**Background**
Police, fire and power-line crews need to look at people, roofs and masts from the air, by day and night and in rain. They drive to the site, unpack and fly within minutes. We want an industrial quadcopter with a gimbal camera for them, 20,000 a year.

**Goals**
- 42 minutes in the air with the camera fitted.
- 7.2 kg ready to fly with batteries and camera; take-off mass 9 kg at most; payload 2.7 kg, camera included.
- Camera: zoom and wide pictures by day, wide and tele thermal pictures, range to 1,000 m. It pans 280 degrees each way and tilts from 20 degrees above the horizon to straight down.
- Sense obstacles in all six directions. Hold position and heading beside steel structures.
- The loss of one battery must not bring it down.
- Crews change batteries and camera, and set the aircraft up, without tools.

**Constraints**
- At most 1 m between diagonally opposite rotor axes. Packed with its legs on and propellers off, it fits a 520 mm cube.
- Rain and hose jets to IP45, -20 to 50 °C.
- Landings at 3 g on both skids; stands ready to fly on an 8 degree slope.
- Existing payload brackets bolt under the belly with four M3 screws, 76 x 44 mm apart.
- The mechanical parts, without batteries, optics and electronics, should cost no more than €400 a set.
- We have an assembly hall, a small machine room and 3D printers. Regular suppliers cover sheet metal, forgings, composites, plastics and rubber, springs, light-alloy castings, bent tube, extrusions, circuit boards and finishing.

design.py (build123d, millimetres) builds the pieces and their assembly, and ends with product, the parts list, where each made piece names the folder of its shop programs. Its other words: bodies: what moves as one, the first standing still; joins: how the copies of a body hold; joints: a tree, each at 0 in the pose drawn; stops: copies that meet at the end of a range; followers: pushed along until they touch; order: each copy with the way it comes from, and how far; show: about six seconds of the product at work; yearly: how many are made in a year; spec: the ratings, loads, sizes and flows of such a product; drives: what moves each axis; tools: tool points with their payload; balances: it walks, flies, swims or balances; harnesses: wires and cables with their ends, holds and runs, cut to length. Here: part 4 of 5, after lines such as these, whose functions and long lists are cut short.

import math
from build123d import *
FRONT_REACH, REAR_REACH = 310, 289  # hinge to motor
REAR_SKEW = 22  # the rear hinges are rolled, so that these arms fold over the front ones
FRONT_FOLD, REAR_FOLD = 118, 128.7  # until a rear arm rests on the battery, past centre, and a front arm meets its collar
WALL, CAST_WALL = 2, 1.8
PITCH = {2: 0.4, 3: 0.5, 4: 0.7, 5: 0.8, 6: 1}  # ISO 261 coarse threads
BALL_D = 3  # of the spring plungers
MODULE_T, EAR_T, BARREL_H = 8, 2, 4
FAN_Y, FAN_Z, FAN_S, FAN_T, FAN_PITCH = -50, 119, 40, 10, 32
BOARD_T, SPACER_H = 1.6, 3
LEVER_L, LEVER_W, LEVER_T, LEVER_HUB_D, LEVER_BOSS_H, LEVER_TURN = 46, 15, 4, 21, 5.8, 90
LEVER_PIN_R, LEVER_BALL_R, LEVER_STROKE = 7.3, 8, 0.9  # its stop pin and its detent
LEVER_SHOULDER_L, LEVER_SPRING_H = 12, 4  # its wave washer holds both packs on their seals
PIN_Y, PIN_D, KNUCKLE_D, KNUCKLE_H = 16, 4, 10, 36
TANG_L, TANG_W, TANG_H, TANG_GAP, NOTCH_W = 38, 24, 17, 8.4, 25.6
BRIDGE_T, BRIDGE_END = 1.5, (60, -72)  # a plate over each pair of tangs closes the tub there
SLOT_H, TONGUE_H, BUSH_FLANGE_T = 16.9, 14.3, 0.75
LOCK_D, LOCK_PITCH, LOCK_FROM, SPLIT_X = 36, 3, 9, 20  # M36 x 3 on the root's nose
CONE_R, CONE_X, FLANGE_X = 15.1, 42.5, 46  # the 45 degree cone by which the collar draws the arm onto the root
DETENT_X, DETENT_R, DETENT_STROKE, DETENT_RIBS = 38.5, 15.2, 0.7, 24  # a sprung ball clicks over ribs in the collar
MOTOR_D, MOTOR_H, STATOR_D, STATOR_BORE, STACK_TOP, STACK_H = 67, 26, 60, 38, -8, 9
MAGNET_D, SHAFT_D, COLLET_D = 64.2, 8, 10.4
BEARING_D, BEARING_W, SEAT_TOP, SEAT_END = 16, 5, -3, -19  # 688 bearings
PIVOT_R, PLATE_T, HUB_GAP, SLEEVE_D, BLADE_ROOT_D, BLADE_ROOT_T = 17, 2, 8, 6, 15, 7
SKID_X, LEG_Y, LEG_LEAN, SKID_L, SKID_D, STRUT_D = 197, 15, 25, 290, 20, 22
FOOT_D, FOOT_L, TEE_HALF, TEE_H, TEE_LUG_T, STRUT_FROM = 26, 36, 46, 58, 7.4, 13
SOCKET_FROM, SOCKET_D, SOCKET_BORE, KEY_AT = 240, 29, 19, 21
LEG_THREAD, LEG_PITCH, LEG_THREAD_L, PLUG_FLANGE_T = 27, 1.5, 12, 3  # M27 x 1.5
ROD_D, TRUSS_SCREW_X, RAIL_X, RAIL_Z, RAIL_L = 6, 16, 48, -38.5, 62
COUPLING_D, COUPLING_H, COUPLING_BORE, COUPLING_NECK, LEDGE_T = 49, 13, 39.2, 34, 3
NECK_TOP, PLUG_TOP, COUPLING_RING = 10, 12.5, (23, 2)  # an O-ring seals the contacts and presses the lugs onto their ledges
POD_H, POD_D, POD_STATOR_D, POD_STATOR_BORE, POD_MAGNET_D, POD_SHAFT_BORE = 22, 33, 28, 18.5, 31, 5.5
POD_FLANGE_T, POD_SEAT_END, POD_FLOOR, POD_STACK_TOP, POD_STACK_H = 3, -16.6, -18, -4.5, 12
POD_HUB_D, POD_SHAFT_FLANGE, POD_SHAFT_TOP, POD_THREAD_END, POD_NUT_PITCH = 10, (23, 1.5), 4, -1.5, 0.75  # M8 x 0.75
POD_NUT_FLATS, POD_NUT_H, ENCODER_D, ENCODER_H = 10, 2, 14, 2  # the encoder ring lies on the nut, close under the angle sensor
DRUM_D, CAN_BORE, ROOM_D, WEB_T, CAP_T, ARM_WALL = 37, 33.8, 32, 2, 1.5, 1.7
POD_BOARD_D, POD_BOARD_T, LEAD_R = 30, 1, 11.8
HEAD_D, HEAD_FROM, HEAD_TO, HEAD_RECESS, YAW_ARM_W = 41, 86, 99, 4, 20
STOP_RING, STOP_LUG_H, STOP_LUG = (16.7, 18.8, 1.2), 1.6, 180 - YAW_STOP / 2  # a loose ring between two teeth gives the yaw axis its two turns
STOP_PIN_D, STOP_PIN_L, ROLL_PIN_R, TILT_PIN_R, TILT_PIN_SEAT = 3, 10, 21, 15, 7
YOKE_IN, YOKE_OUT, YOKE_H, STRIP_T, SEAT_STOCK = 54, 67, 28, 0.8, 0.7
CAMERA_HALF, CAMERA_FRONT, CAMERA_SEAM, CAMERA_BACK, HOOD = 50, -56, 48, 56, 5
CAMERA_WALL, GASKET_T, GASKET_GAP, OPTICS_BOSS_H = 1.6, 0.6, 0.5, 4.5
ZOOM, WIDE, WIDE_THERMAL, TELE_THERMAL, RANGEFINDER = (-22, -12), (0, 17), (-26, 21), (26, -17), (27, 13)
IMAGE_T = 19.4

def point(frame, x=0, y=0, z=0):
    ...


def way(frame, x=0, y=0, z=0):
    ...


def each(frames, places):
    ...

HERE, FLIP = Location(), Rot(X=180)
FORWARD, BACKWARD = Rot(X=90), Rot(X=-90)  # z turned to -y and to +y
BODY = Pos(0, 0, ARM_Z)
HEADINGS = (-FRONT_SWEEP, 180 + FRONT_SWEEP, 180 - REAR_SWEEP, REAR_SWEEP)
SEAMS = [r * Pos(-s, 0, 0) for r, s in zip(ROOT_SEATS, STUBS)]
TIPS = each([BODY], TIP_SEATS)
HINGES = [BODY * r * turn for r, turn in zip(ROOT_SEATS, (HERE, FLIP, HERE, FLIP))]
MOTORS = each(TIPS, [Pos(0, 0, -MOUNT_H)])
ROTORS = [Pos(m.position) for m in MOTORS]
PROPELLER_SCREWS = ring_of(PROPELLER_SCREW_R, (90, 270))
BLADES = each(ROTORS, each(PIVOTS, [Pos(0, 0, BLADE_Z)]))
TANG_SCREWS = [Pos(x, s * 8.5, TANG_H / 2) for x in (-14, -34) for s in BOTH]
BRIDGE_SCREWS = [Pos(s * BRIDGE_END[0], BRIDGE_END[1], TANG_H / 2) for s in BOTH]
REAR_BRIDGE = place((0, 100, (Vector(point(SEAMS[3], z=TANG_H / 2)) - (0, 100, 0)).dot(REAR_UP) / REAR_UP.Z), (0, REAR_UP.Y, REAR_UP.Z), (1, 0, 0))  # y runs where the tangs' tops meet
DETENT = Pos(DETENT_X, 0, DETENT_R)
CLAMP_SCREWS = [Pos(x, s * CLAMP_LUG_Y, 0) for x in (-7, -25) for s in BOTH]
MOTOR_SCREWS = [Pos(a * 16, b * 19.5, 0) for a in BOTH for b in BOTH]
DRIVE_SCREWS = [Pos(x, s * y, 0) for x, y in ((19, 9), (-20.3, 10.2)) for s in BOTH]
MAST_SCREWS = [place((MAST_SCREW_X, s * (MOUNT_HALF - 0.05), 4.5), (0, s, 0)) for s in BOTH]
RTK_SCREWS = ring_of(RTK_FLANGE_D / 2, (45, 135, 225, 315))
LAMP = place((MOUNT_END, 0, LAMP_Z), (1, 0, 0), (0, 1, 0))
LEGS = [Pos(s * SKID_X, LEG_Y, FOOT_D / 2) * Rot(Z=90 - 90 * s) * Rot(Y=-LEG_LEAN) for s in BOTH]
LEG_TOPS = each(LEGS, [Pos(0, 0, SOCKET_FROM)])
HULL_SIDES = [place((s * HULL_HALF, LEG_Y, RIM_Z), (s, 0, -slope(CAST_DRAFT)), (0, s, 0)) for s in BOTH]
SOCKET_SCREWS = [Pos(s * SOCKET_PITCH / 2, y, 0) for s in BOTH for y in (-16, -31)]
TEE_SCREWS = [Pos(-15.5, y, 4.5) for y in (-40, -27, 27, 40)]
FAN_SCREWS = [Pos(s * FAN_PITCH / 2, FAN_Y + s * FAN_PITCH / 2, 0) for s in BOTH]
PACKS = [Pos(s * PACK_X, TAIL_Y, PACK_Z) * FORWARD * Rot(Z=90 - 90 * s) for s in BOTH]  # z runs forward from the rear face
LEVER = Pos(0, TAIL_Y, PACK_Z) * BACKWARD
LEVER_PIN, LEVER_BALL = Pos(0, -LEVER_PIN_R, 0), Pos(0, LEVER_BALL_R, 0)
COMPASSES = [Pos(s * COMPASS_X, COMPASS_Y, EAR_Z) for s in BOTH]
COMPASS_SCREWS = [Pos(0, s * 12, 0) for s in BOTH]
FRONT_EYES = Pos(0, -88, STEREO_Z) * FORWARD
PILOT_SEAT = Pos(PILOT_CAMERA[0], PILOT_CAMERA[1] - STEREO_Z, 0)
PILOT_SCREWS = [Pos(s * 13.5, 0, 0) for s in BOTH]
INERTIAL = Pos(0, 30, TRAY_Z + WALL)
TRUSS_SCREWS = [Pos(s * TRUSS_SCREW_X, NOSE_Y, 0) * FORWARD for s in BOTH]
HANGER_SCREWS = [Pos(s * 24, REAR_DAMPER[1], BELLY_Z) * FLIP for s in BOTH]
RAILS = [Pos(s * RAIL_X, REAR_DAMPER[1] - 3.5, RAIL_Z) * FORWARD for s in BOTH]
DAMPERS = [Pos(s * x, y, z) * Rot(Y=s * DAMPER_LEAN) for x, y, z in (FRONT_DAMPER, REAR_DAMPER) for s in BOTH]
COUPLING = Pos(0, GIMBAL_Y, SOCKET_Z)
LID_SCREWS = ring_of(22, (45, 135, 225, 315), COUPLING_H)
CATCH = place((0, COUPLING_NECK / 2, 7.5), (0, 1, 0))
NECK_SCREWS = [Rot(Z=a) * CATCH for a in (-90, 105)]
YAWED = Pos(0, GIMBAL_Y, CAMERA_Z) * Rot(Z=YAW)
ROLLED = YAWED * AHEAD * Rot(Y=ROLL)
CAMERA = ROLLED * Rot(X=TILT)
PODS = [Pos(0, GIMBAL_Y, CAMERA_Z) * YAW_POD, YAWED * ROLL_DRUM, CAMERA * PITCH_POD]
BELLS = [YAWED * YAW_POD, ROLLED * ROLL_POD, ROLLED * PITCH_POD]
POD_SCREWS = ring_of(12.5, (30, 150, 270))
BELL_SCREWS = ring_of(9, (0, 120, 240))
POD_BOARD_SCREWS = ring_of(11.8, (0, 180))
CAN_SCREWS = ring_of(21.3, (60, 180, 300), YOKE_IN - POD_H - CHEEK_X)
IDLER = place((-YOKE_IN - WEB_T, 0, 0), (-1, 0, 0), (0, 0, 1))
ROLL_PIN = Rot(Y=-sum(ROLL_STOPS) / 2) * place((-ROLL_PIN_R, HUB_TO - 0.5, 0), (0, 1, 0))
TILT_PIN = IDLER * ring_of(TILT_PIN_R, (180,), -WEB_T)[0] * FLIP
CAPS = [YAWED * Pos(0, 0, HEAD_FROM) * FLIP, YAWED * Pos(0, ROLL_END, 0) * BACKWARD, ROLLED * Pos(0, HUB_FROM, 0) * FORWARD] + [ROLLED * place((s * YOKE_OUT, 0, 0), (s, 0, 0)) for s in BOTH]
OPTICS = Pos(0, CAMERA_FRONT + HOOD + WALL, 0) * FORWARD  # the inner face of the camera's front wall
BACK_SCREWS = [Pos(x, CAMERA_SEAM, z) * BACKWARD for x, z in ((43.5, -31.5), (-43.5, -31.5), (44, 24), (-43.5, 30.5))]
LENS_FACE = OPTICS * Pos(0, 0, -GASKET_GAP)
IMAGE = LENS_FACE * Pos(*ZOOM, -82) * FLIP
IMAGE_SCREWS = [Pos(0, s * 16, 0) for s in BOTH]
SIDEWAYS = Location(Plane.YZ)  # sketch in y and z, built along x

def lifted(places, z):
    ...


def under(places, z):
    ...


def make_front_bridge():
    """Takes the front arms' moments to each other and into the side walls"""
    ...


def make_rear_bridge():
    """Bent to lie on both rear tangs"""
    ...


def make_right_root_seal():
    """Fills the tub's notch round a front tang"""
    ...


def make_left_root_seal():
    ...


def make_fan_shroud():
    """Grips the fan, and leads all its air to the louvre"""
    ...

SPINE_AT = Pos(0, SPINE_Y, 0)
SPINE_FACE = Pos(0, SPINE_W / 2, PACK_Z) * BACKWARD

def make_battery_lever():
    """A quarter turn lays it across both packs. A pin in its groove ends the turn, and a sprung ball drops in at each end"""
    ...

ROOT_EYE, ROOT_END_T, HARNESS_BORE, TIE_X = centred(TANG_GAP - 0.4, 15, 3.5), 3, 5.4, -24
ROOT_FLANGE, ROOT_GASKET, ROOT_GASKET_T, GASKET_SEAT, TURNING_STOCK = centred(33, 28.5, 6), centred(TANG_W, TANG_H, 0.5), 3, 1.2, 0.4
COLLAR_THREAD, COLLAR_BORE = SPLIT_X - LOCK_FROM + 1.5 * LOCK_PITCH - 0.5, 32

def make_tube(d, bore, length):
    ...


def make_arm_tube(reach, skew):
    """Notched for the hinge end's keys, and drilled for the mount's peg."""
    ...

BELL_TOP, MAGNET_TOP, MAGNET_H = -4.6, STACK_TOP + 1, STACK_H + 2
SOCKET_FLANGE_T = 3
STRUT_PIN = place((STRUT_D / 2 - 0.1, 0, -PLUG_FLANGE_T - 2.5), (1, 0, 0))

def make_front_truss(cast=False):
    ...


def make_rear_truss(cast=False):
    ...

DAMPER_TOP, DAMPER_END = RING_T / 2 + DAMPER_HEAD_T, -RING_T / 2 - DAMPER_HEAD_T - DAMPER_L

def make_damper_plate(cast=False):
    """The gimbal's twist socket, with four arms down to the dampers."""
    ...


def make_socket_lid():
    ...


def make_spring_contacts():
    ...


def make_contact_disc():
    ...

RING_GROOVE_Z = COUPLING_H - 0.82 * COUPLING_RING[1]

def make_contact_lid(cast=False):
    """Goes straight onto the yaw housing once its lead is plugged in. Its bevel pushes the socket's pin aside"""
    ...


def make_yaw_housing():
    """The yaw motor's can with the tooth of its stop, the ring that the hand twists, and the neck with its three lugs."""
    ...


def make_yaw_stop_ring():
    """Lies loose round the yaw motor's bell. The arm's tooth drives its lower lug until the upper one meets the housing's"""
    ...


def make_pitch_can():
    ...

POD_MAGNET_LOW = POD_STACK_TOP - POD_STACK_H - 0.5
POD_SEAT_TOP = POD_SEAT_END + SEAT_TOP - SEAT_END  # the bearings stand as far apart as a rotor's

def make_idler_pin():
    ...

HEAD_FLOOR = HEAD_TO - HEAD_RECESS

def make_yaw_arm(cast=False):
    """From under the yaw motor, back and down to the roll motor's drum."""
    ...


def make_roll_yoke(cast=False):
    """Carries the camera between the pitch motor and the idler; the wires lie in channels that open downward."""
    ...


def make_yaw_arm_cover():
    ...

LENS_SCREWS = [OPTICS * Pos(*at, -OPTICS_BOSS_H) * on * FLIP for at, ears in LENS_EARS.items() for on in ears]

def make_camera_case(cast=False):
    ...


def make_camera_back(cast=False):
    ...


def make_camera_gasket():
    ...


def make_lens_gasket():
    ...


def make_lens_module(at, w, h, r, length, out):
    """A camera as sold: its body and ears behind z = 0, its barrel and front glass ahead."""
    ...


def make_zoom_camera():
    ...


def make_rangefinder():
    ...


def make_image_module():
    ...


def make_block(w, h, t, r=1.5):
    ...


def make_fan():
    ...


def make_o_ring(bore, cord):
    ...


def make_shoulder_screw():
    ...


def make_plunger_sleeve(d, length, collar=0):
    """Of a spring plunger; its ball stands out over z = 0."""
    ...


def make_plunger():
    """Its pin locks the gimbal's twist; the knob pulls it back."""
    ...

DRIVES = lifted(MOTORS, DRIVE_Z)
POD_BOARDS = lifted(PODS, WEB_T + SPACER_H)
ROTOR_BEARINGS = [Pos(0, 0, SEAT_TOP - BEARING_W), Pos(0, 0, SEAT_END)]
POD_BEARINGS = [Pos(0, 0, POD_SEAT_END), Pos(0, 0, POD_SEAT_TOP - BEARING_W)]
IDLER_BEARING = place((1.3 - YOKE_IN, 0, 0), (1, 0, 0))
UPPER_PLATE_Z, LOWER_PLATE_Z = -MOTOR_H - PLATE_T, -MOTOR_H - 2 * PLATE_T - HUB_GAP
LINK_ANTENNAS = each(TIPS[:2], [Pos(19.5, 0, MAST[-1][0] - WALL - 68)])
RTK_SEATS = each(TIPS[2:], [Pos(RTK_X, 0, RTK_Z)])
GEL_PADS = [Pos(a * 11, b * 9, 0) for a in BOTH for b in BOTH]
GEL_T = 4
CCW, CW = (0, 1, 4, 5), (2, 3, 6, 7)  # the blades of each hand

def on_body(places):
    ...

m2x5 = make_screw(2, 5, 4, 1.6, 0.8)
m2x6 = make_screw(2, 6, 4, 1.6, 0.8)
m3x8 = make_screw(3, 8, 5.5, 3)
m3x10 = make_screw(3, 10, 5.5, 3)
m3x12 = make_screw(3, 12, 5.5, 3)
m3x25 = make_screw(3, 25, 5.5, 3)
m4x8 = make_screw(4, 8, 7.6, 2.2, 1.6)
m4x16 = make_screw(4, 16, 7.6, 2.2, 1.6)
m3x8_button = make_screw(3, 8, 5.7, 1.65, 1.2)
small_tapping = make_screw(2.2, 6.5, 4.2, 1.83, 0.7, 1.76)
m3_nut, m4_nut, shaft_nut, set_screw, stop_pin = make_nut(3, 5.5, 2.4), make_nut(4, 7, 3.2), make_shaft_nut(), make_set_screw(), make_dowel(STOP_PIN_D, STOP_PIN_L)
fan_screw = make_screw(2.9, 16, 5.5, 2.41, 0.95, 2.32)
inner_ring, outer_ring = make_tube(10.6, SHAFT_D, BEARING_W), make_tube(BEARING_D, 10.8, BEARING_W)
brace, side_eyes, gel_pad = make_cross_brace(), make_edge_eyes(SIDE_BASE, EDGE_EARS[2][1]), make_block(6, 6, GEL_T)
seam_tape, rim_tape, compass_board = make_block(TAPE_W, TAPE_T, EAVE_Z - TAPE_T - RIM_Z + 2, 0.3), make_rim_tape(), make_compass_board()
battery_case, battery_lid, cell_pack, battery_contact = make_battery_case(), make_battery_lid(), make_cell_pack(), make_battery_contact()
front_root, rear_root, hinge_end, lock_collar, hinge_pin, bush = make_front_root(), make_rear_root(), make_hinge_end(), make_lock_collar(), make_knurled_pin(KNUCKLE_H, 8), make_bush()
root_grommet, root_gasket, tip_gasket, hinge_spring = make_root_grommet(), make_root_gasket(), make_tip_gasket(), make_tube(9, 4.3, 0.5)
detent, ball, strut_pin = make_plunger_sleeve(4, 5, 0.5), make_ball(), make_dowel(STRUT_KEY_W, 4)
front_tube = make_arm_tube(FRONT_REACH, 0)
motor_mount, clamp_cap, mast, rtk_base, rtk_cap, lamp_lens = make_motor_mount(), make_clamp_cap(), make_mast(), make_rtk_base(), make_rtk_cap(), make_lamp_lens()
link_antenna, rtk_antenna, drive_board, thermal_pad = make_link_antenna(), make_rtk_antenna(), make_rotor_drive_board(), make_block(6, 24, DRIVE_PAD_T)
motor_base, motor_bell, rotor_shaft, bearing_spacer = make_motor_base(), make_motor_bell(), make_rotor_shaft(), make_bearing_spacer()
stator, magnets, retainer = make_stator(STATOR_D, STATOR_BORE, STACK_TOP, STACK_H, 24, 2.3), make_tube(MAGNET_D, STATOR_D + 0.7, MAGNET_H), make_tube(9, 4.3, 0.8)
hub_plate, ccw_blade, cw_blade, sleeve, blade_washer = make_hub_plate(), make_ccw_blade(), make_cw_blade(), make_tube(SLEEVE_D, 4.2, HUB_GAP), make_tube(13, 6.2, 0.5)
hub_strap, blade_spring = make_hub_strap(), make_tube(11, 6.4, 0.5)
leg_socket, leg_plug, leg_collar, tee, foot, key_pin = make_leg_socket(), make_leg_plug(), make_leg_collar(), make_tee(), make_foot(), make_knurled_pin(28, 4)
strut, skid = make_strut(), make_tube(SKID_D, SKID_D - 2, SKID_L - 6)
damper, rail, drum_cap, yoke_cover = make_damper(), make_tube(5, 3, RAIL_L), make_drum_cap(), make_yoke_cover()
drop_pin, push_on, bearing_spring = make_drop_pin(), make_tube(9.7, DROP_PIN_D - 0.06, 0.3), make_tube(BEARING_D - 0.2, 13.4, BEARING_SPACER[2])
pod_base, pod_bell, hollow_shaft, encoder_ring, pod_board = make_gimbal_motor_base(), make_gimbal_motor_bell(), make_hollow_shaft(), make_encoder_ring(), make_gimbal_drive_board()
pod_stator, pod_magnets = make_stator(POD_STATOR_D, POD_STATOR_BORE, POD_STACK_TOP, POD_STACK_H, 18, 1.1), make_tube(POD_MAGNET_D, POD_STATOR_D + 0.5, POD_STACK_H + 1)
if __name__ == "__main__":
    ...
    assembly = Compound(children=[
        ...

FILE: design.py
        *[on * m2x6 for on in lifted(each([BODY * FRONT_EYES * PILOT_SEAT], PILOT_SCREWS), EAR_T)],  # Pilot camera screw
        *[BODY * INERTIAL * on * gel_pad for on in GEL_PADS],  # Gel pad
        BODY * INERTIAL * Pos(0, 0, GEL_T) * make_block(30, 26, 10),  # Inertial module-1
        BODY * Pos(0, FAN_Y, FAN_Z) * make_fan(),  # Fan-1
        *[on * fan_screw for on in on_body(lifted(FAN_SCREWS, FAN_Z + FAN_T))],  # Fan screw
        BODY * Pos(0, FAN_Y, FAN_Z + FAN_T) * make_fan_shroud(),  # Fan shroud-1
        *[on * compass_board for on in on_body(COMPASSES)],  # Compass board
        *[on * small_tapping for on in on_body(lifted(each(COMPASSES, COMPASS_SCREWS), BOARD_T))],  # Compass screw

        *[on * battery_case for on in on_body(PACKS)],  # Battery case
        *[on * battery_lid for on in on_body(PACKS)],  # Battery lid

        *[on * cell_pack for on in on_body(PACKS)],  # Battery cells
        BODY * LEVER * make_battery_lever(),  # Battery lever-1
        BODY * LEVER * Pos(0, 0, LEVER_BOSS_H) * make_tube(7, 4.3, LEVER_SPRING_H),  # Lever wave washer-1
        BODY * SPINE_AT * SPINE_FACE * make_shoulder_screw(),  # Lever screw-1
        BODY * LEVER * LEVER_PIN * Pos(0, 0, -8) * stop_pin,  # Lever stop pin-1
        BODY * LEVER * LEVER_BALL * Pos(0, 0, -0.1) * make_plunger_sleeve(5, 12),  # Lever plunger-1
        BODY * LEVER * LEVER_BALL * Pos(0, 0, LEVER_STROKE - BALL_D / 2 - 0.1) * ball,  # Lever plunger ball-1

        *[on * front_root for on in HINGES[:2]],  # Front root
        *[on * rear_root for on in HINGES[2:]],  # Rear root
        *[on * SIDEWAYS * Pos(0, 0, ROOT_END_T) * root_grommet for on in on_body(SEAMS)],  # Root grommet
        BODY * SEAMS[0] * make_right_root_seal(),  # Right root seal-1
        BODY * SEAMS[1] * make_left_root_seal(),  # Left root seal-1
        *[on * SIDEWAYS * Pos(0, 0, GASKET_SEAT + 0.4 - ROOT_GASKET_T) * root_gasket for on in on_body(SEAMS[2:])],  # Root gasket
        BODY * Pos(0, 0, TANG_H / 2) * make_front_bridge(),  # Front bridge-1
        BODY * REAR_BRIDGE * make_rear_bridge(),  # Rear bridge-1
        *[on * m3x25 for on in on_body(lifted(each(SEAMS, TANG_SCREWS), BRIDGE_T))],  # Root screw
        *[on * m3x8 for on in on_body(lifted(BRIDGE_SCREWS, BRIDGE_T))],  # Bridge screw
        *[on * hinge_end for on in HINGES],  # Hinge end
        *[on * Pos(0, PIN_Y, KNUCKLE_H / 2) * FLIP * hinge_pin for on in HINGES],  # Hinge pin
        *[on * Pos(0, PIN_Y, 0) * turn * Pos(0, 0, TONGUE_H / 2) * bush for on in HINGES for turn in (HERE, FLIP)],  # Hinge bush
        *[on * SIDEWAYS * Pos(0, 0, LOCK_FROM) * lock_collar for on in HINGES],  # Lock collar
        *[on * Pos(0, PIN_Y, 0) * turn * Pos(0, 0, TONGUE_H / 2 + BUSH_FLANGE_T) * hinge_spring for on in HINGES for turn in (HERE, FLIP)],  # Hinge wave washer
        *[on * DETENT * detent for on in HINGES],  # Collar plunger
        *[on * DETENT * Pos(0, 0, DETENT_STROKE - BALL_D / 2) * ball for on in HINGES],  # Collar plunger ball
        *[on * SIDEWAYS * Pos(0, 0, FLANGE_X - FRONT_REACH) * front_tube for on in TIPS[:2]],  # Front arm tube
        TIPS[2] * SIDEWAYS * Pos(0, 0, FLANGE_X - REAR_REACH) * make_arm_tube(REAR_REACH, REAR_SKEW),  # Rear left arm tube-1
        TIPS[3] * SIDEWAYS * Pos(0, 0, FLANGE_X - REAR_REACH) * make_arm_tube(REAR_REACH, -REAR_SKEW),  # Rear right arm tube-1
        *[on * motor_mount for on in TIPS],  # Motor mount
        *[on * clamp_cap for on in TIPS],  # Clamp cap
        *[on * tip_gasket for on in TIPS],  # Tip gasket
        *[on * m3x10 for on in lifted(each(TIPS, CLAMP_SCREWS), 4)],  # Clamp screw
        *[on * LAMP * lamp_lens for on in TIPS],  # Lamp lens
        *[on * mast for on in TIPS[:2]],  # Mast
        *[on * link_antenna for on in LINK_ANTENNAS],  # Link antenna
        *[on * rtk_base for on in TIPS[2:]],  # RTK base
        *[on * rtk_antenna for on in RTK_SEATS],  # RTK antenna
        *[on * rtk_cap for on in RTK_SEATS],  # RTK cap
        *[on * small_tapping for on in lifted(each(RTK_SEATS, RTK_SCREWS), WALL)],  # RTK screw
        *[on * m2x6 for on in each(TIPS, MAST_SCREWS)],  # Mast screw

        *[on * motor_base for on in MOTORS],  # Motor base
        *[on * m3x8 for on in lifted(each(MOTORS, MOTOR_SCREWS), 3.5)],  # Motor screw
        *[on * stator for on in MOTORS],  # Motor stator
        *[on * bearing_spacer for on in lifted(MOTORS, SEAT_END + BEARING_W) + lifted(BELLS, POD_SEAT_END + BEARING_W)],  # Bearing spacer
        *[on * outer_ring for on in each(MOTORS, ROTOR_BEARINGS) + each(PODS, POD_BEARINGS) + [CAMERA * IDLER_BEARING]],  # Bearing outer ring
        *[on * inner_ring for on in each(MOTORS, ROTOR_BEARINGS) + each(PODS, POD_BEARINGS) + [CAMERA * IDLER_BEARING]],  # Bearing inner ring
        *[on * drive_board for on in DRIVES],  # Drive board
        *[on * Pos(-9, 0, 0) * thermal_pad for on in MOTORS],  # Thermal pad
        *[on * m2x6 for on in lifted(each(DRIVES, DRIVE_SCREWS), BOARD_T)],  # Drive board screw
        *[on * motor_bell for on in ROTORS],  # Motor bell
        *[on * magnets for on in lifted(ROTORS, MAGNET_TOP - MAGNET_H)],  # Motor magnet ring
        *[on * rotor_shaft for on in ROTORS],  # Rotor shaft
        *[on * retainer for on in lifted(ROTORS, SEAT_TOP)],  # Shaft washer
        *[on * m4x8 for on in lifted(ROTORS, SEAT_TOP + 0.8)],  # Shaft screw
        *[on * hub_plate for on in lifted(ROTORS, UPPER_PLATE_Z)],  # Hub plate
        *[on * hub_strap for on in lifted(ROTORS, LOWER_PLATE_Z)],  # Hub strap
        *[on * sleeve for on in lifted(BLADES, -HUB_GAP / 2)],  # Pivot sleeve
        *[on * blade_washer for on in lifted(BLADES, BLADE_ROOT_T / 2)],  # Friction washer
        *[on * blade_spring for on in lifted(BLADES, -HUB_GAP / 2)],  # Blade wave washer
        *[on * m4x16 for on in under(BLADES, -HUB_GAP / 2 - PLATE_T)],  # Hub screw
        *[on * m4_nut for on in lifted(BLADES, HUB_GAP / 2 + PLATE_T)],  # Hub nut
        *[on * m3x8_button for on in under(each(ROTORS, PROPELLER_SCREWS), UPPER_PLATE_Z)],  # Propeller screw
        *[BLADES[k] * ccw_blade for k in CCW],  # Propeller blade CCW
        *[BLADES[k] * cw_blade for k in CW],  # Propeller blade CW

        *[on * leg_socket for on in LEG_TOPS],  # Leg socket
        *[on * m3x10 for on in on_body(lifted(each(HULL_SIDES, SOCKET_SCREWS), SOCKET_FLANGE_T))],  # Leg socket screw
        *[on * Pos(0, 14, KEY_AT) * FORWARD * key_pin for on in LEG_TOPS],  # Key pin
        *[on * leg_plug for on in LEG_TOPS],  # Leg plug
        *[on * STRUT_PIN * FLIP * strut_pin for on in LEG_TOPS],  # Strut pin
        *[on * leg_collar for on in LEG_TOPS],  # Leg collar
        *[on * strut for on in lifted(LEGS, STRUT_FROM)],  # Strut
        *[on * tee for on in LEGS],  # Tee
        *[on * m3x10 for on in each(LEGS, TEE_SCREWS)],  # Tee screw
        *[on * m3_nut for on in under(each(LEGS, TEE_SCREWS), -TEE_LUG_T)],  # Tee nut
        *[on * Pos(0, SKID_L / 2 - 3, 0) * FORWARD * skid for on in LEGS],  # Skid
        *[on * turn * Pos(0, 0, -SKID_L / 2) * foot for on in LEGS for turn in (FORWARD, BACKWARD)],  # Skid cap

        BODY * make_front_truss(),  # Front truss-1
        BODY * make_rear_truss(),  # Rear truss-1
        *[on * rail for on in on_body(RAILS)],  # Truss standoff
        *[on * m3x12 for on in on_body(lifted(RAILS, RAIL_L + 8) + under(RAILS, -7) + lifted(TRUSS_SCREWS, 3.6))],  # Truss screw
        *[on * m3x10 for on in on_body(lifted(HANGER_SCREWS, 4))],  # Hanger screw
        *[on * damper for on in on_body(DAMPERS)],  # Damper
        *[on * drop_pin for on in on_body(DAMPERS)],  # Drop pin
        *[on * push_on for on in on_body(lifted(DAMPERS, DAMPER_TOP))],  # Drop pin washer
        COUPLING * make_damper_plate(),  # Damper plate-1
        COUPLING * Pos(0, 0, COUPLING_H) * make_socket_lid(),  # Socket lid-1
        COUPLING * Pos(0, 0, COUPLING_H) * make_spring_contacts(),  # Spring contact block-1
        *[COUPLING * on * m2x6 for on in lifted(LID_SCREWS, WALL)],  # Socket lid screw
        COUPLING * CATCH * make_plunger(),  # Index plunger-1
        COUPLING * make_contact_lid(),  # Contact lid-1
        COUPLING * Pos(0, 0, PLUG_TOP) * make_contact_disc(),  # Contact disc-1
        COUPLING * Pos(0, 0, (RING_GROOVE_Z + COUPLING_H) / 2) * make_o_ring(*COUPLING_RING),  # Coupling O-ring-1
        *[COUPLING * on * set_screw for on in lifted(NECK_SCREWS, -0.1)],  # Contact lid screw

        COUPLING * make_yaw_housing(),  # Yaw housing-1
        YAWED * Pos(0, 0, HEAD_FLOOR + STOP_LUG_H) * make_yaw_stop_ring(),  # Yaw stop ring-1
        *[ROLLED * on * stop_pin for on in lifted([ROLL_PIN], 5 - STOP_PIN_L) + lifted([TILT_PIN], -TILT_PIN_SEAT)],  # Gimbal stop pin
        YAWED * make_yaw_arm(),  # Yaw arm-1
        YAWED * SIDEWAYS * Pos(0, 0, YAW_ARM_W / 2) * make_yaw_arm_cover(),  # Yaw arm cover-1
        ROLLED * make_roll_yoke(),  # Roll yoke-1
        *[ROLLED * Pos(0, 0, -YOKE_H / 2) * on * yoke_cover for on in (Pos(0, 0, -STRIP_T), Rot(Y=180))],  # Yoke cover
        *[on * drum_cap for on in CAPS],  # Drum cap
        PODS[2] * make_pitch_can(),  # Pitch can-1
        *[PODS[2] * on * m2x5 for on in under(CAN_SCREWS, -1.4)],  # Can screw
        *[on * pod_base for on in PODS],  # Gimbal motor base
        *[on * pod_stator for on in PODS],  # Gimbal stator
        *[on * m2x5 for on in lifted(each(PODS, POD_SCREWS), WEB_T)],  # Gimbal base screw
        *[on * pod_board for on in POD_BOARDS],  # Gimbal drive board
        *[on * m2x6 for on in lifted(each(POD_BOARDS, POD_BOARD_SCREWS), POD_BOARD_T)],  # Gimbal board screw
        *[on * pod_bell for on in BELLS],  # Gimbal motor bell
        *[on * pod_magnets for on in lifted(BELLS, POD_MAGNET_LOW)],  # Gimbal magnet ring
        *[on * hollow_shaft for on in BELLS],  # Hollow shaft
        *[on * encoder_ring for on in lifted(BELLS, POD_SEAT_TOP + POD_NUT_H)],  # Encoder ring
        *[on * shaft_nut for on in lifted(BELLS, POD_SEAT_TOP)],  # Shaft nut
        *[on * bearing_spring for on in lifted(PODS, POD_SEAT_END + BEARING_W)],  # Bearing wave washer
        *[on * m2x6 for on in under(each(BELLS, BELL_SCREWS), -POD_H - WEB_T)],  # Gimbal bell screw
        ROLLED * IDLER * make_idler_pin(),  # Idler pin-1
        *[ROLLED * IDLER * on * m2x5 for on in lifted(BELL_SCREWS, 3)],  # Idler screw
        CAMERA * make_camera_case(),  # Camera case-1
        CAMERA * Pos(0, CAMERA_SEAM + GASKET_T, 0) * FORWARD * make_camera_gasket(),  # Camera gasket-1
        CAMERA * Pos(0, GASKET_GAP, 0) * make_camera_back(),  # Camera back-1
        *[CAMERA * on * m2x6 for on in lifted(BACK_SCREWS, 2 + GASKET_GAP)],  # Camera screw
        CAMERA * OPTICS * Pos(0, 0, -GASKET_T) * make_lens_gasket(),  # Lens gasket-1
        CAMERA * LENS_FACE * Pos(*ZOOM, 0) * make_zoom_camera(),  # Zoom camera-1
        CAMERA * LENS_FACE * Pos(*WIDE, 0) * make_lens_module(WIDE, 12, 12, 2, 16, 5.5),  # Wide camera-1
        CAMERA * LENS_FACE * Pos(*WIDE_THERMAL, 0) * make_lens_module(WIDE_THERMAL, 20, 19, 3, 24, 5.5),  # Wide thermal camera-1
        CAMERA * LENS_FACE * Pos(*TELE_THERMAL, 0) * make_lens_module(TELE_THERMAL, 32, 32, 15, 29, 6.5),  # Tele thermal camera-1
        CAMERA * LENS_FACE * Pos(*RANGEFINDER, 0) * make_rangefinder(),  # Rangefinder-1
        *[CAMERA * on * m2x5 for on in lifted(LENS_SCREWS, EAR_T)],  # Lens screw
        CAMERA * IMAGE * make_image_module(),  # Image module-1
        *[CAMERA * IMAGE * on * m2x6 for on in lifted(IMAGE_SCREWS, EAR_T)],  # Image module screw
        CAMERA * IMAGE * Pos(0, 0, IMAGE_T) * make_block(30, 20, 2.5),  # Camera thermal pad-1
    ])


# ---- The product
def copies(name, first, last=None):
    return [f"{name}-{k}" for k in (range(first, last + 1) if last else range(1, first + 1))]


def share(name, k, count):
    """The copies that belong to the k-th of several like sub-assemblies."""
    return copies(name, k * count + 1, (k + 1) * count)


def made(name, material, finish, **more):
    return {name: {"folder": name.lower().replace(" ", "_"), "material": material, "finish": finish, **more}}


def unit(name, what, material, finish, grams, **more):
    return {name: {"bought": what, "material": material, "finish": finish, "grams": grams, **more}}


def standard(what, *names, finish="black zinc flake steel"):
    return {name: {"bought": what, "finish": finish} for name in names}


def thread(male, d, pitch, start, end):
    return {"male": male, "d": d, "pitch": pitch, "from": list(start), "to": list(end)}


def tapped(places, d, start, end):
    return [thread(False, d, PITCH[d], point(on, z=start), point(on, z=end)) for on in places]


def put(names, frame=HERE, travel=30, x=0, y=0, z=0):
    return {"put": [names] if isinstance(names, str) else names, "from": way(frame, x, y, z if x or y or z else 1), "travel": travel}


def group(name, first, *steps):
    return {"group": name, "steps": [{"put": [first]}, *steps]}


def bearing(k):
    return [f"Bearing outer ring-{k}", f"Bearing inner ring-{k}"]


CAST, BAR, SHEET, NYLON, SHELL = "aluminium A380", "aluminium 6061-T6", "aluminium 5052-H32", "PA6-GF30", "PC-ABS"
GREY, BLACK, GREY_PAINT, BLACK_PAINT, ANODISED, CARBON = "#2f2f33 plastic", "#19191b plastic", "#2f2f33 paint", "#19191b paint", "#19191b anodised", "#232326 plastic"
MOTOR = "frameless brushless outrunner motor 6009, 120 KV, 24 slots, 28 poles, 52.8 V, 0.8 N m"
POD_MOTOR = "frameless brushless gimbal motor 2812, 18 slots, 20 poles, 13.6 V, 10 ohm, 0.15 N m at 0.8 A"
COLLAR_PLUNGER, LEVER_PLUNGER = "smooth ball spring plunger 4 x 5 with collar, 3 mm ball, 3 to 7 N", "ball spring plunger M5 x 12, 3 mm ball, 19 to 27 N, thread lock"
GLASS, RUBBER, FOAM = "#0b0d12 plastic", "black rubber", "closed-cell EPDM foam"
LOCK_THREAD = [thread(True, LOCK_D, LOCK_PITCH, (LOCK_FROM, 0, 0), (SPLIT_X, 0, 0))]

PIECES = {
    **made("Centre frame", CAST, GREY_PAINT), **made("Nose", SHELL, GREY), **made("Right shell", SHELL, GREY), **made("Left shell", SHELL, GREY),
    **made("Top cover", SHELL, GREY), **made("Sensor tray", NYLON, BLACK), **made("Heat sink", "aluminium 6063-T6", ANODISED), **made("Spine post", "aluminium 6063-T6", ANODISED),
    **made("Cross brace", BAR, ANODISED), **made("Port cap", "silicone", RUBBER), **made("Battery case", "PC-ABS V0", GREY), **made("Battery lid", "PC-ABS V0", GREY), **made("Battery lever", NYLON, BLACK),
    **made("Hinge end", CAST, BLACK_PAINT), **made("Front bridge", SHEET, ANODISED), **made("Rear bridge", SHEET, ANODISED),
    **made("Lock collar", "PBT-GF30", BLACK, threads=[thread(False, LOCK_D, LOCK_PITCH, (0, 0, 0), (0, 0, COLLAR_THREAD))]),
    **made("Front root", CAST, GREY_PAINT, threads=LOCK_THREAD), **made("Rear root", CAST, GREY_PAINT, threads=LOCK_THREAD), **made("Motor mount", CAST, BLACK_PAINT), **made("Clamp cap", CAST, BLACK_PAINT),
    **made("Root grommet", "silicone", RUBBER), **made("Mast", "PC", BLACK), **made("RTK base", "PC", BLACK), **made("RTK cap", "PC", GREY), **made("Lamp lens", "PC", "clear"),
    **made("Motor base", CAST, BLACK_PAINT), **made("Motor bell", CAST, BLACK_PAINT), **made("Rotor shaft", "stainless steel 303", "stainless steel"), **made("Bearing spacer", BAR, "aluminium"),
    **made("Hub plate", SHEET, ANODISED), **made("Hub strap", SHEET, ANODISED), **made("Propeller blade CCW", NYLON, GREY), **made("Propeller blade CW", NYLON, GREY),
    **made("Leg socket", CAST, GREY_PAINT, threads=[thread(True, LEG_THREAD, LEG_PITCH, (0, 0, 0), (0, 0, LEG_THREAD_L))]),
    **made("Leg collar", NYLON, BLACK, threads=[thread(False, LEG_THREAD, LEG_PITCH, (0, 0, 0), (0, 0, 14))]),
    **made("Leg plug", BAR, ANODISED), **made("Tee", NYLON, BLACK), **made("Skid cap", "rubber EPDM", RUBBER),
    **made("Front truss", CAST, GREY_PAINT), **made("Rear truss", CAST, GREY_PAINT), **made("Damper", "silicone", RUBBER),
    **made("Damper plate", CAST, BLACK_PAINT), **made("Socket lid", NYLON, BLACK),
    **made("Drop pin", NYLON, BLACK), **made("Contact lid", NYLON, BLACK), **made("Yaw housing", BAR, ANODISED), **made("Yaw stop ring", "acetal (POM)", BLACK),
    **made("Yaw arm", CAST, BLACK_PAINT), **made("Yaw arm cover", SHEET, ANODISED), **made("Roll yoke", CAST, GREY_PAINT), **made("Yoke cover", SHEET, ANODISED),
    **made("Drum cap", SHELL, GREY), **made("Pitch can", BAR, ANODISED), **made("Gimbal motor base", BAR, "aluminium"), **made("Gimbal motor bell", BAR, ANODISED),
    **made("Hollow shaft", "stainless steel 303", "stainless steel", threads=[thread(True, SHAFT_D, POD_NUT_PITCH, (0, 0, POD_THREAD_END + 0.5), (0, 0, POD_SHAFT_TOP))]),
    **made("Idler pin", "aluminium 7075-T6", "aluminium"),
    **made("Camera case", CAST, GREY_PAINT), **made("Camera back", CAST, GREY_PAINT),
    **made("Power board", "FR4", "green"), **made("Flight board", "FR4", "green"), **made("Drive board", "FR4", "green"), **made("Gimbal drive board", "FR4", "green"),
    **made("Compass board", "FR4", "green"), **made("Root gasket", "foam", RUBBER), **made("Right root seal", "silicone", RUBBER), **made("Left root seal", "silicone", RUBBER),
    **made("Tip gasket", "silicone", RUBBER), **made("Fan shroud", "silicone", RUBBER), **made("Camera gasket", "silicone", RUBBER), **made("Lens gasket", "silicone", RUBBER),

    **unit("Front arm tube", "carbon fibre tube 25 x 23 x 261, notched and drilled", "carbon fibre", CARBON, 30.5),
    **unit("Rear left arm tube", "carbon fibre tube 25 x 23 x 240, notched and drilled, left", "carbon fibre", CARBON, 28),
    **unit("Rear right arm tube", "carbon fibre tube 25 x 23 x 240, notched and drilled, right", "carbon fibre", CARBON, 28),
    **unit("Strut", "carbon fibre tube 22 x 20 x 224, notched", "carbon fibre", CARBON, 23), **unit("Skid", "carbon fibre tube 20 x 18 x 284", "carbon fibre", CARBON, 26),
    **unit("Motor stator", MOTOR, "laminated silicon steel and copper", "copper", 105), **unit("Motor magnet ring", MOTOR, "steel ring with neodymium magnets", "nickel", 29),
    **unit("Gimbal stator", POD_MOTOR, "laminated silicon steel and copper", "copper", 30), **unit("Gimbal magnet ring", POD_MOTOR, "steel ring with neodymium magnets", "nickel", 11),
    **unit("Encoder ring", "magnetic encoder ring 14 x 8 x 2, N42SH, two poles, magnetised across its diameter", "sintered neodymium", "nickel", 1.5),
    **unit("Battery cells", "lithium polymer battery 12S, 46.2 V, 5.935 Ah, 274 Wh, 40 A, with protection board, thermistor and blade plug", "lithium polymer cells", "aluminium", 1215),
    **unit("Battery contact", "blind-mate blade battery socket on floating bushes, 2 power and 3 signal contacts, 60 V 40 A", "PA6-GF30 V0", BLACK, 9),
    **unit("Vision computer", "vision computer module, 12 V 10 W, ten USB ports with current limits", "aluminium", "aluminium", 52),
    **unit("Radio module", "2.4 and 5.8 GHz link radio with two-antenna RTK receiver, 5 V 4 W, U.FL sockets", "aluminium", "aluminium", 18),
    **unit("Link antenna", "sleeve dipole antenna, 2.4 and 5.8 GHz, with coax lead", "brass and PC", "brass", 4),  # two
    **unit("RTK antenna", "active helical GNSS antenna, L1 and L2, with coax lead", "ceramic and PC", "white plastic", 22),
    **unit("Inertial module", "inertial module with two gyroscopes and accelerometers, 5 V", "aluminium", "aluminium", 24),
    **unit("Front vision module", "stereo camera module, 102 mm base, with infrared ranger", "aluminium and glass", GLASS, 28, threads=tapped(each([PILOT_SEAT], PILOT_SCREWS), 2, 0, -5)),
    **unit("Rear vision module", "stereo camera module, 70 mm base, with infrared ranger, edge mounted", "aluminium and glass", GLASS, 15),
    **unit("Side vision module", "stereo camera module, 170 mm base, with infrared ranger", "aluminium and glass", GLASS, 24),
    **unit("Vertical vision module", "stereo camera module, 70 mm base, with infrared ranger", "aluminium and glass", GLASS, 15),
    **unit("Pilot camera", "camera module, 145 degrees, 960p", "aluminium and glass", GLASS, 14),
    **unit("Beacon", "LED beacon and auxiliary lamp with driver, 12 V 2 W", "PC", "clear", 5), **unit("Power button", "sealed push button 13 mm, 5 V", "PC", BLACK, 4),
    **unit("Service port", "sealed USB-C socket module", "PC", BLACK, 3), **unit("Fan", "sealed cooling fan 40 mm, IP55, 12 V 1 W", "pbt, glass-filled", BLACK, 17),
    **unit("Pressure vent", "snap-in pressure vent 5 mm, PTFE membrane", "PA6", BLACK, 0.3), **unit("Grommet", "rubber grommet for a 6 mm hole, 6 x 4, 1.8 mm panel", "rubber EPDM", RUBBER, 0.2),
    **unit("Louvre mesh", "self-adhesive water-repellent vent mesh 55 x 50", "woven polyester mesh", BLACK, 0.3),
    **unit("Inlet mesh", "self-adhesive water-repellent vent mesh 100 x 21.5", "woven polyester mesh", BLACK, 0.2),
    **unit("Eave tape", "self-adhesive foam sealing tape 1.8 x 1.5, 710 long", FOAM, RUBBER, 0.25), **unit("Seam tape", "self-adhesive foam sealing tape 1.8 x 1.5, 115 long", FOAM, RUBBER, 0.04),
    **unit("Rim tape", "self-adhesive foam sealing tape 1.8 x 1.5, 90 long", FOAM, RUBBER, 0.03), **unit("Plug seal", "self-adhesive foam washer 22 x 26 x 1.5", FOAM, RUBBER, 0.03),
    **unit("Lower tail tape", "self-adhesive foam sealing tape 1.8 x 1.5, 48 long", FOAM, RUBBER, 0.02), **unit("Upper tail tape", "self-adhesive foam sealing tape 1.8 x 1.5, 58 long", FOAM, RUBBER, 0.02),
    **unit("Lens seal", "self-adhesive foam washer 9 x 12 x 1.5", FOAM, RUBBER, 0.01), **unit("Ranger seal", "self-adhesive foam washer 7 x 11 x 1.5", FOAM, RUBBER, 0.01),
    **unit("Deck seal", "self-adhesive foam washer 13 x 18 x 1.5", FOAM, RUBBER, 0.025), **unit("Pilot camera seal", "self-adhesive foam washer 17 x 21 x 1.5", FOAM, RUBBER, 0.025),
    **unit("Camera thermal pad", "self-adhesive thermal pad 30 x 20 x 2.5, 6 W/m K", "silicone", "#8fa3b8 plastic", 4.5),
    **unit("Gel pad", "self-adhesive damping pad 6 x 6 x 4", "foam", "#3a6ea8 plastic", 0.1),
    **unit("Thermal pad", "self-adhesive thermal pad 6 x 24 x 3.5, 6 W/m K", "silicone", "#8fa3b8 plastic", 1.6),
    **unit("Zoom camera", "zoom camera block, 20 x optical, 4 MP", "aluminium and glass", GLASS, 135, threads=tapped(IMAGE_SCREWS, 2, -82, -77)),
    **unit("Wide camera", "wide camera module, 2 MP", "aluminium and glass", GLASS, 5),
    **unit("Wide thermal camera", "thermal camera core 640 x 512, 12 mm lens", "aluminium and germanium", "#4c4a22 plastic", 20),
    **unit("Tele thermal camera", "thermal camera core 640 x 512, 25 mm lens", "aluminium and germanium", "#4c4a22 plastic", 52),
    **unit("Rangefinder", "laser rangefinder module, 3 to 1200 m", "aluminium and glass", "#6b5a4c plastic", 22),
    **unit("Image module", "image processor module with gyroscope, 13.6 V 8 W", "aluminium", "aluminium", 30),
    **unit("Spring contact block", "sealed spring pin block, 9 pins, 2 A each, with overmoulded lead", "brass contacts in nylon", BLACK, 2), **unit("Contact disc", "contact pad disc, 9 gold pads, 2 A each", "brass contacts in nylon", "brass", 1.5),
    **unit("Index plunger", "miniature index plunger M6, hardened 3 mm pin, 4 mm stroke, thread lock", "stainless steel 303", BLACK, 3, threads=[thread(True, 6, 1, (0, 0, 2.2), (0, 0, 8.5))]),
    **unit("Collar plunger", COLLAR_PLUNGER, "stainless steel 303", "stainless steel", 0.25), **unit("Collar plunger ball", COLLAR_PLUNGER, "stainless steel 420", "stainless steel", 0.11),
    **unit("Lever plunger", LEVER_PLUNGER, "stainless steel 303", "stainless steel", 1.3, threads=[thread(True, 5, PITCH[5], (0, 0, 0), (0, 0, -12))]),
    **unit("Lever plunger ball", LEVER_PLUNGER, "stainless steel 420", "stainless steel", 0.11),
    **unit("Shaft nut", "thin panel nut M8 x 0.75, hexagon 10, 2 thick, thread lock", "brass", "nickel", 0.6, threads=[thread(False, SHAFT_D, POD_NUT_PITCH, (0, 0, 0), (0, 0, POD_NUT_H))]),
    **unit("Drop pin washer", "push-on retaining washer for a 3 mm shaft, outside 9.7", "stainless spring steel", "blackened steel", 0.15),
    **unit("Truss standoff", "round aluminium standoff M3 x 62, outside 5", "aluminium", ANODISED, 2.4, threads=tapped([HERE], 3, 0, 10) + tapped([HERE], 3, RAIL_L, RAIL_L - 10)),
    **unit("Lever screw", "shoulder screw 4 x 12, M3, 12.9, nylon patch", "alloy steel 12.9", "blackened steel", 2.3, threads=[thread(True, 3, 0.5, (0, 0, -1.5), (0, 0, -7))]),
    **unit("Hinge bush", "flanged plain bush 4 x 5.5 x 6, flange 9.5, plastic", "filled pa6 with solid lubricant", "dark grey plastic", 0.12),
    **unit("Board spacer", "round spacer M2 x 3, bore 2.2, outside 4, nylon", "PA6", "white plastic", 0.03),
    **unit("Pivot sleeve", "stainless steel spacer sleeve 6 x 4.2 x 8", "stainless steel 304", "stainless steel", 0.9),
    **unit("Friction washer", "ptfe washer 6.2 x 13 x 0.5", "PTFE", BLACK, 0.1),
    # Wave washers are drawn as flat rings of their fitted height
    **unit("Blade wave washer", "stainless wave washer 6.4 x 11 x 0.15, free height 1.2, 40 N at 0.5", "stainless spring steel", "stainless steel", 0.08),
    **unit("Lever wave washer", "stainless crest-to-crest wave washer 4.3 x 7, twelve turns of 0.29, free height 5.2, 60 N at 4", "stainless spring steel", "stainless steel", 0.65),
    **unit("Hinge wave washer", "stainless wave washer 4.3 x 9 x 0.3, free height 1, 150 N at 0.5", "stainless spring steel", "stainless steel", 0.12),
    **unit("Bearing wave washer", "stainless crest-to-crest wave washer 13.4 x 15.8, free height 10, 27 N at 6", "stainless spring steel", "stainless steel", 0.6),
    **standard("BEARING 688", "Bearing outer ring", "Bearing inner ring", finish="steel"),
    # Knurls are drawn as plain, slightly thicker ends
    **unit("Hinge pin", "hardened stainless pin 4 x 36, one end knurled", "stainless steel 420", "stainless steel", 3.5),
    **unit("Key pin", "hardened stainless pin 4 x 28, one end knurled", "stainless steel 420", "stainless steel", 2.7),
    **standard("ISO7089 M4", "Shaft washer"), **standard("ORING 23x2", "Coupling O-ring", finish=RUBBER),
    **standard("ISO2338 3x10", "Lever stop pin", "Gimbal stop pin", finish="stainless steel"), **standard("ISO2338 2x4", "Strut pin", finish="stainless steel"),

    # Screws that pass through PC have a nylon patch: a locking adhesive would crack it
    **standard("ISO7045 M2x5 nylon patch", "Belly screw"), **standard("ISO7045 M2x6 nylon patch", "Skirt screw", "Mast screw"), **standard("ISO4762 M3x12 nylon patch", "Truss screw"),
    **standard("ISO7045 M2x5 thread lock", "Sink screw", "Can screw", "Gimbal base screw", "Idler screw", "Lens screw"),
    **standard("ISO7045 M2x6 thread lock", "Power board screw", "Pilot camera screw", "Drive board screw", "Socket lid screw", "Gimbal bell screw", "Gimbal board screw", "Camera screw", "Image module screw"),
    **standard("ISO7045 M2x8 thread lock", "Flight board screw"), **standard("ISO4762 M3x8 thread lock", "Motor screw", "Brace screw", "Bridge screw"),
    **standard("ISO4762 M3x10 thread lock", "Post screw", "Clamp screw", "Leg socket screw", "Hanger screw", "Tee screw"),
    **standard("ISO4762 M3x25 thread lock", "Root screw"), **standard("ISO4026 M2x3 thread lock", "Contact lid screw"), **standard("ISO7380 M3x8 thread lock", "Propeller screw"),
    **standard("ISO7380 M4x8 thread lock", "Shaft screw"), **standard("ISO7380 M4x16 thread lock", "Hub screw"), **standard("ISO4032 M4", "Hub nut"),
    **standard("TAPPING 2.2x6.5", "Spine screw", "Cover screw", "Tray screw", "RTK screw", "Compass screw"), **standard("ISO4032 M3", "Tee nut"), **standard("TAPPING 2.9x16", "Fan screw"),
}

ARMS = ("front right", "front left", "rear left", "rear right")
ROOTS = copies("Front root", 2) + copies("Rear root", 2)
TUBES = [*copies("Front arm tube", 2), "Rear left arm tube-1", "Rear right arm tube-1"]
ROOT_SEALS = ["Right root seal-1", "Left root seal-1", *copies("Root gasket", 2)]
AERIALS = copies("Link antenna", 2) + copies("RTK antenna", 2)
TOPS = copies("Mast", 2) + copies("RTK base", 2)
BLADE_COPIES = [f"Propeller blade CCW-{CCW.index(k) + 1}" if k in CCW else f"Propeller blade CW-{CW.index(k) + 1}" for k in range(8)]
UNSCREWED = 360 * math.ceil((SPLIT_X - LOCK_FROM) / LOCK_PITCH)
BLADE_FOLD, BLADE_LEAD, BLADE_LAG = 84, 107, 135  # laid together; and until a blade meets the bell or the shaft


def pod_fixed(k):
    return [f"Gimbal motor base-{k + 1}", f"Gimbal stator-{k + 1}", f"Gimbal drive board-{k + 1}", *share("Gimbal base screw", k, 3), *share("Gimbal board screw", k, 2),
            *share("Board spacer", k + 2, 2), *share("Bearing outer ring", k + 4, 2), f"Bearing wave washer-{k + 1}"]


def pod_moving(k):
    return [*[f"{name}-{k + 1}" for name in ("Gimbal motor bell", "Gimbal magnet ring", "Hollow shaft", "Encoder ring", "Shaft nut")], f"Bearing spacer-{k + 5}",
            *share("Gimbal bell screw", k, 3), *share("Bearing inner ring", k + 4, 2)]


def stowed(k):
    """The collar undone, and both blades laid together where they clear the body as the arm folds."""
    toward = HEADINGS[k] + (-150, 150, -70, 70)[k]
    return {f"{ARMS[k]} collar": UNSCREWED, f"{ARMS[k]} rotor": ((toward - 90) * (1, -1, 1, -1)[k]) % 360, f"{ARMS[k]} blade 1": BLADE_FOLD, f"{ARMS[k]} blade 2": -BLADE_FOLD}


BODIES, JOINTS, JOINS, STOPS, FOLLOWERS, DRIVEN, ORDER = {"frame": ["Centre frame-1"]}, [], [], [], [], [], []


def sprung_ball(name, ball, body, on, stroke, against):
    BODIES[name] = [ball]
    JOINTS.append({"name": name, "type": "slide", "on": body, "moves": name, "at": point(on), "axis": way(on, z=-1), "range": [0, stroke]})
    FOLLOWERS.append({"joint": name, "between": [ball, against], "toward": -1})


for k, arm in enumerate(ARMS):
    n, hinge, tip = k + 1, HINGES[k], TIPS[k]
    own = lambda *names: [f"{name}-{n}" for name in names]
    BODIES[f"{arm} arm"] = [TUBES[k], AERIALS[k], TOPS[k], *own("Hinge end", "Collar plunger", "Motor mount", "Clamp cap", "Tip gasket", "Lamp lens", "Motor base", "Motor stator", "Drive board", "Thermal pad"),
                            *share("Hinge bush", k, 2), *share("Clamp screw", k, 4), *share("Mast screw", k, 2), *share("Motor screw", k, 4), *share("Bearing outer ring", k, 2),
                            *share("Drive board screw", k, 4), *([f"RTK cap-{k - 1}", *share("RTK screw", k - 2, 4)] if k > 1 else [])]
    BODIES[f"{arm} collar"] = own("Lock collar")
    BODIES[f"{arm} rotor"] = [*own("Motor bell", "Motor magnet ring", "Rotor shaft", "Bearing spacer", "Shaft washer", "Shaft screw", "Hub plate", "Hub strap"),
                              *[c for name in ("Bearing inner ring", "Pivot sleeve", "Friction washer", "Blade wave washer", "Hub screw", "Hub nut", "Propeller screw") for c in share(name, k, 2)]]
    before = stowed(k) if k > 1 else {**stowed(3 - k), f"{ARMS[3 - k]} fold": REAR_FOLD, **stowed(k)}  # the rear arms fold first
    JOINTS += [  # the collar holds an arm spread, and the wave washers on its pin hold it folded
        {"name": f"{arm} fold", "type": "hinge", "on": "frame", "moves": f"{arm} arm", "at": point(hinge, 0, PIN_Y), "axis": way(hinge, z=1), "range": [0, REAR_FOLD if k > 1 else FRONT_FOLD],
         "after": before, "holds_by": [f"Lock collar-{n}", ROOTS[k]]},
        {"name": f"{arm} collar", "type": "screw", "pitch": LOCK_PITCH, "on": f"{arm} arm", "moves": f"{arm} collar", "at": point(hinge, LOCK_FROM), "axis": way(hinge, x=1), "range": [0, UNSCREWED], "comes_out": True},
        {"name": f"{arm} rotor", "type": "hinge", "on": f"{arm} arm", "moves": f"{arm} rotor", "at": point(ROTORS[k], z=STACK_TOP), "axis": [0, 0, (1, -1, 1, -1)[k]]}]
    sprung_ball(f"{arm} collar ball", f"Collar plunger ball-{n}", f"{arm} arm", hinge * DETENT, DETENT_STROKE, f"Lock collar-{n}")
    for b in (0, 1):
        BODIES[f"{arm} blade {b + 1}"] = [BLADE_COPIES[2 * k + b]]
        JOINTS.append({"name": f"{arm} blade {b + 1}", "type": "hinge", "on": f"{arm} rotor", "moves": f"{arm} blade {b + 1}", "at": point(BLADES[2 * k + b]), "axis": [0, 0, 1],
                       "range": [-BLADE_LEAD, BLADE_LAG] if k % 2 else [-BLADE_LAG, BLADE_LEAD], "holds_by": [f"Blade wave washer-{2 * k + b + 1}", BLADE_COPIES[2 * k + b]]})
    STOPS.append({"joint": f"{arm} fold", "at": 0, "between": [f"Hinge end-{n}", ROOTS[k]]})
    if k > 1:
        STOPS.append({"joint": f"{arm} fold", "at": REAR_FOLD, "between": [TUBES[k], f"Battery case-{4 - k}"]})
    DRIVEN.append({"joint": f"{arm} rotor", "by": own("Motor stator", "Motor magnet ring"), "rated": 0.8, "peak": 1.4, "speed": 5000 * 6})
    JOINS += [[f"Hinge end-{n}", TUBES[k], "glue"], [f"Hinge pin-{n}", ROOTS[k], "press"], [f"Root grommet-{n}", ROOTS[k], "press"],
              [ROOT_SEALS[k], ROOTS[k], "glue" if k > 1 else "press"], [*own("Collar plunger", "Hinge end"), "press"], [f"Clamp cap-{n}", TUBES[k], "clamp"], [f"Motor mount-{n}", TUBES[k], "clamp"],
              [*own("Lamp lens", "Motor mount"), "glue"], [AERIALS[k], TOPS[k], "glue"], [*own("Motor stator", "Motor base"), "glue"], [*own("Motor magnet ring", "Motor bell"), "glue"],
              [*own("Rotor shaft", "Motor bell"), "press"], [*own("Thermal pad", "Motor base"), "glue"],
              *[[c, f"Hinge end-{n}", "press"] for c in share("Hinge bush", k, 2)], *[[c, f"Motor base-{n}", "glue"] for c in share("Bearing outer ring", k, 2)],
              *[[c, f"Rotor shaft-{n}", "press"] for c in share("Bearing inner ring", k, 2)]]
    ORDER += [
        group(f"{arm} bell", f"Motor bell-{n}", put(own("Motor magnet ring")), put(own("Rotor shaft"), travel=45)),
        group(f"{arm} motor", f"Motor base-{n}", put(bearing(2 * n - 1), z=-1), put(own("Bearing spacer"), z=-1), put(bearing(2 * n), z=-1), put(own("Motor stator"), z=-1),
              put(f"@{arm} bell", z=-1), put(own("Shaft washer")), put(own("Shaft screw")), put(own("Thermal pad")), put(own("Drive board")), put(share("Drive board screw", k, 4)),
              put(own("Motor mount")), put(share("Motor screw", k, 4), travel=45), put(own("Lamp lens"), tip, x=1)),
        group(f"{arm} propeller", f"Hub strap-{n}", put(share("Hub screw", k, 2), z=-1), put(share("Pivot sleeve", k, 2)), put(share("Blade wave washer", k, 2)), put(BLADE_COPIES[2 * k:2 * n]),
              put(share("Friction washer", k, 2)), put(own("Hub plate")), put(share("Hub nut", k, 2))),
        group(f"{arm} root", ROOTS[k], put(own("Root grommet"), hinge, 90, x=1), put(ROOT_SEALS[k], hinge, 45, x=-1)),
        group(f"{arm} arm", f"Hinge end-{n}", put(own("Collar plunger", "Collar plunger ball"), hinge), put(f"Hinge bush-{2 * n - 1}", hinge), put(f"Hinge bush-{2 * n}", hinge, z=-1),
              put(TUBES[k], hinge, 50, x=1), put(f"Hinge wave washer-{2 * n - 1}", hinge), put(f"Hinge wave washer-{2 * n}", hinge, z=-1), put(f"@{arm} root", hinge, 50, x=-1),
              put(own("Hinge pin"), hinge, 45), put(own("Lock collar"), hinge, 310, x=1), put(f"@{arm} motor", z=-1), put(own("Tip gasket")), put(own("Clamp cap")), put(share("Clamp screw", k, 4))),
        group(f"{arm} antenna", TOPS[k], *([put(AERIALS[k]), put(f"RTK cap-{k - 1}", travel=40), put(share("RTK screw", k - 2, 4), travel=50)] if k > 1 else [put(AERIALS[k], travel=100, z=-1)]))]

SEALED_MODULES = ["Vertical vision module-2", "Rear vision module-1", *copies("Side vision module", 2)]
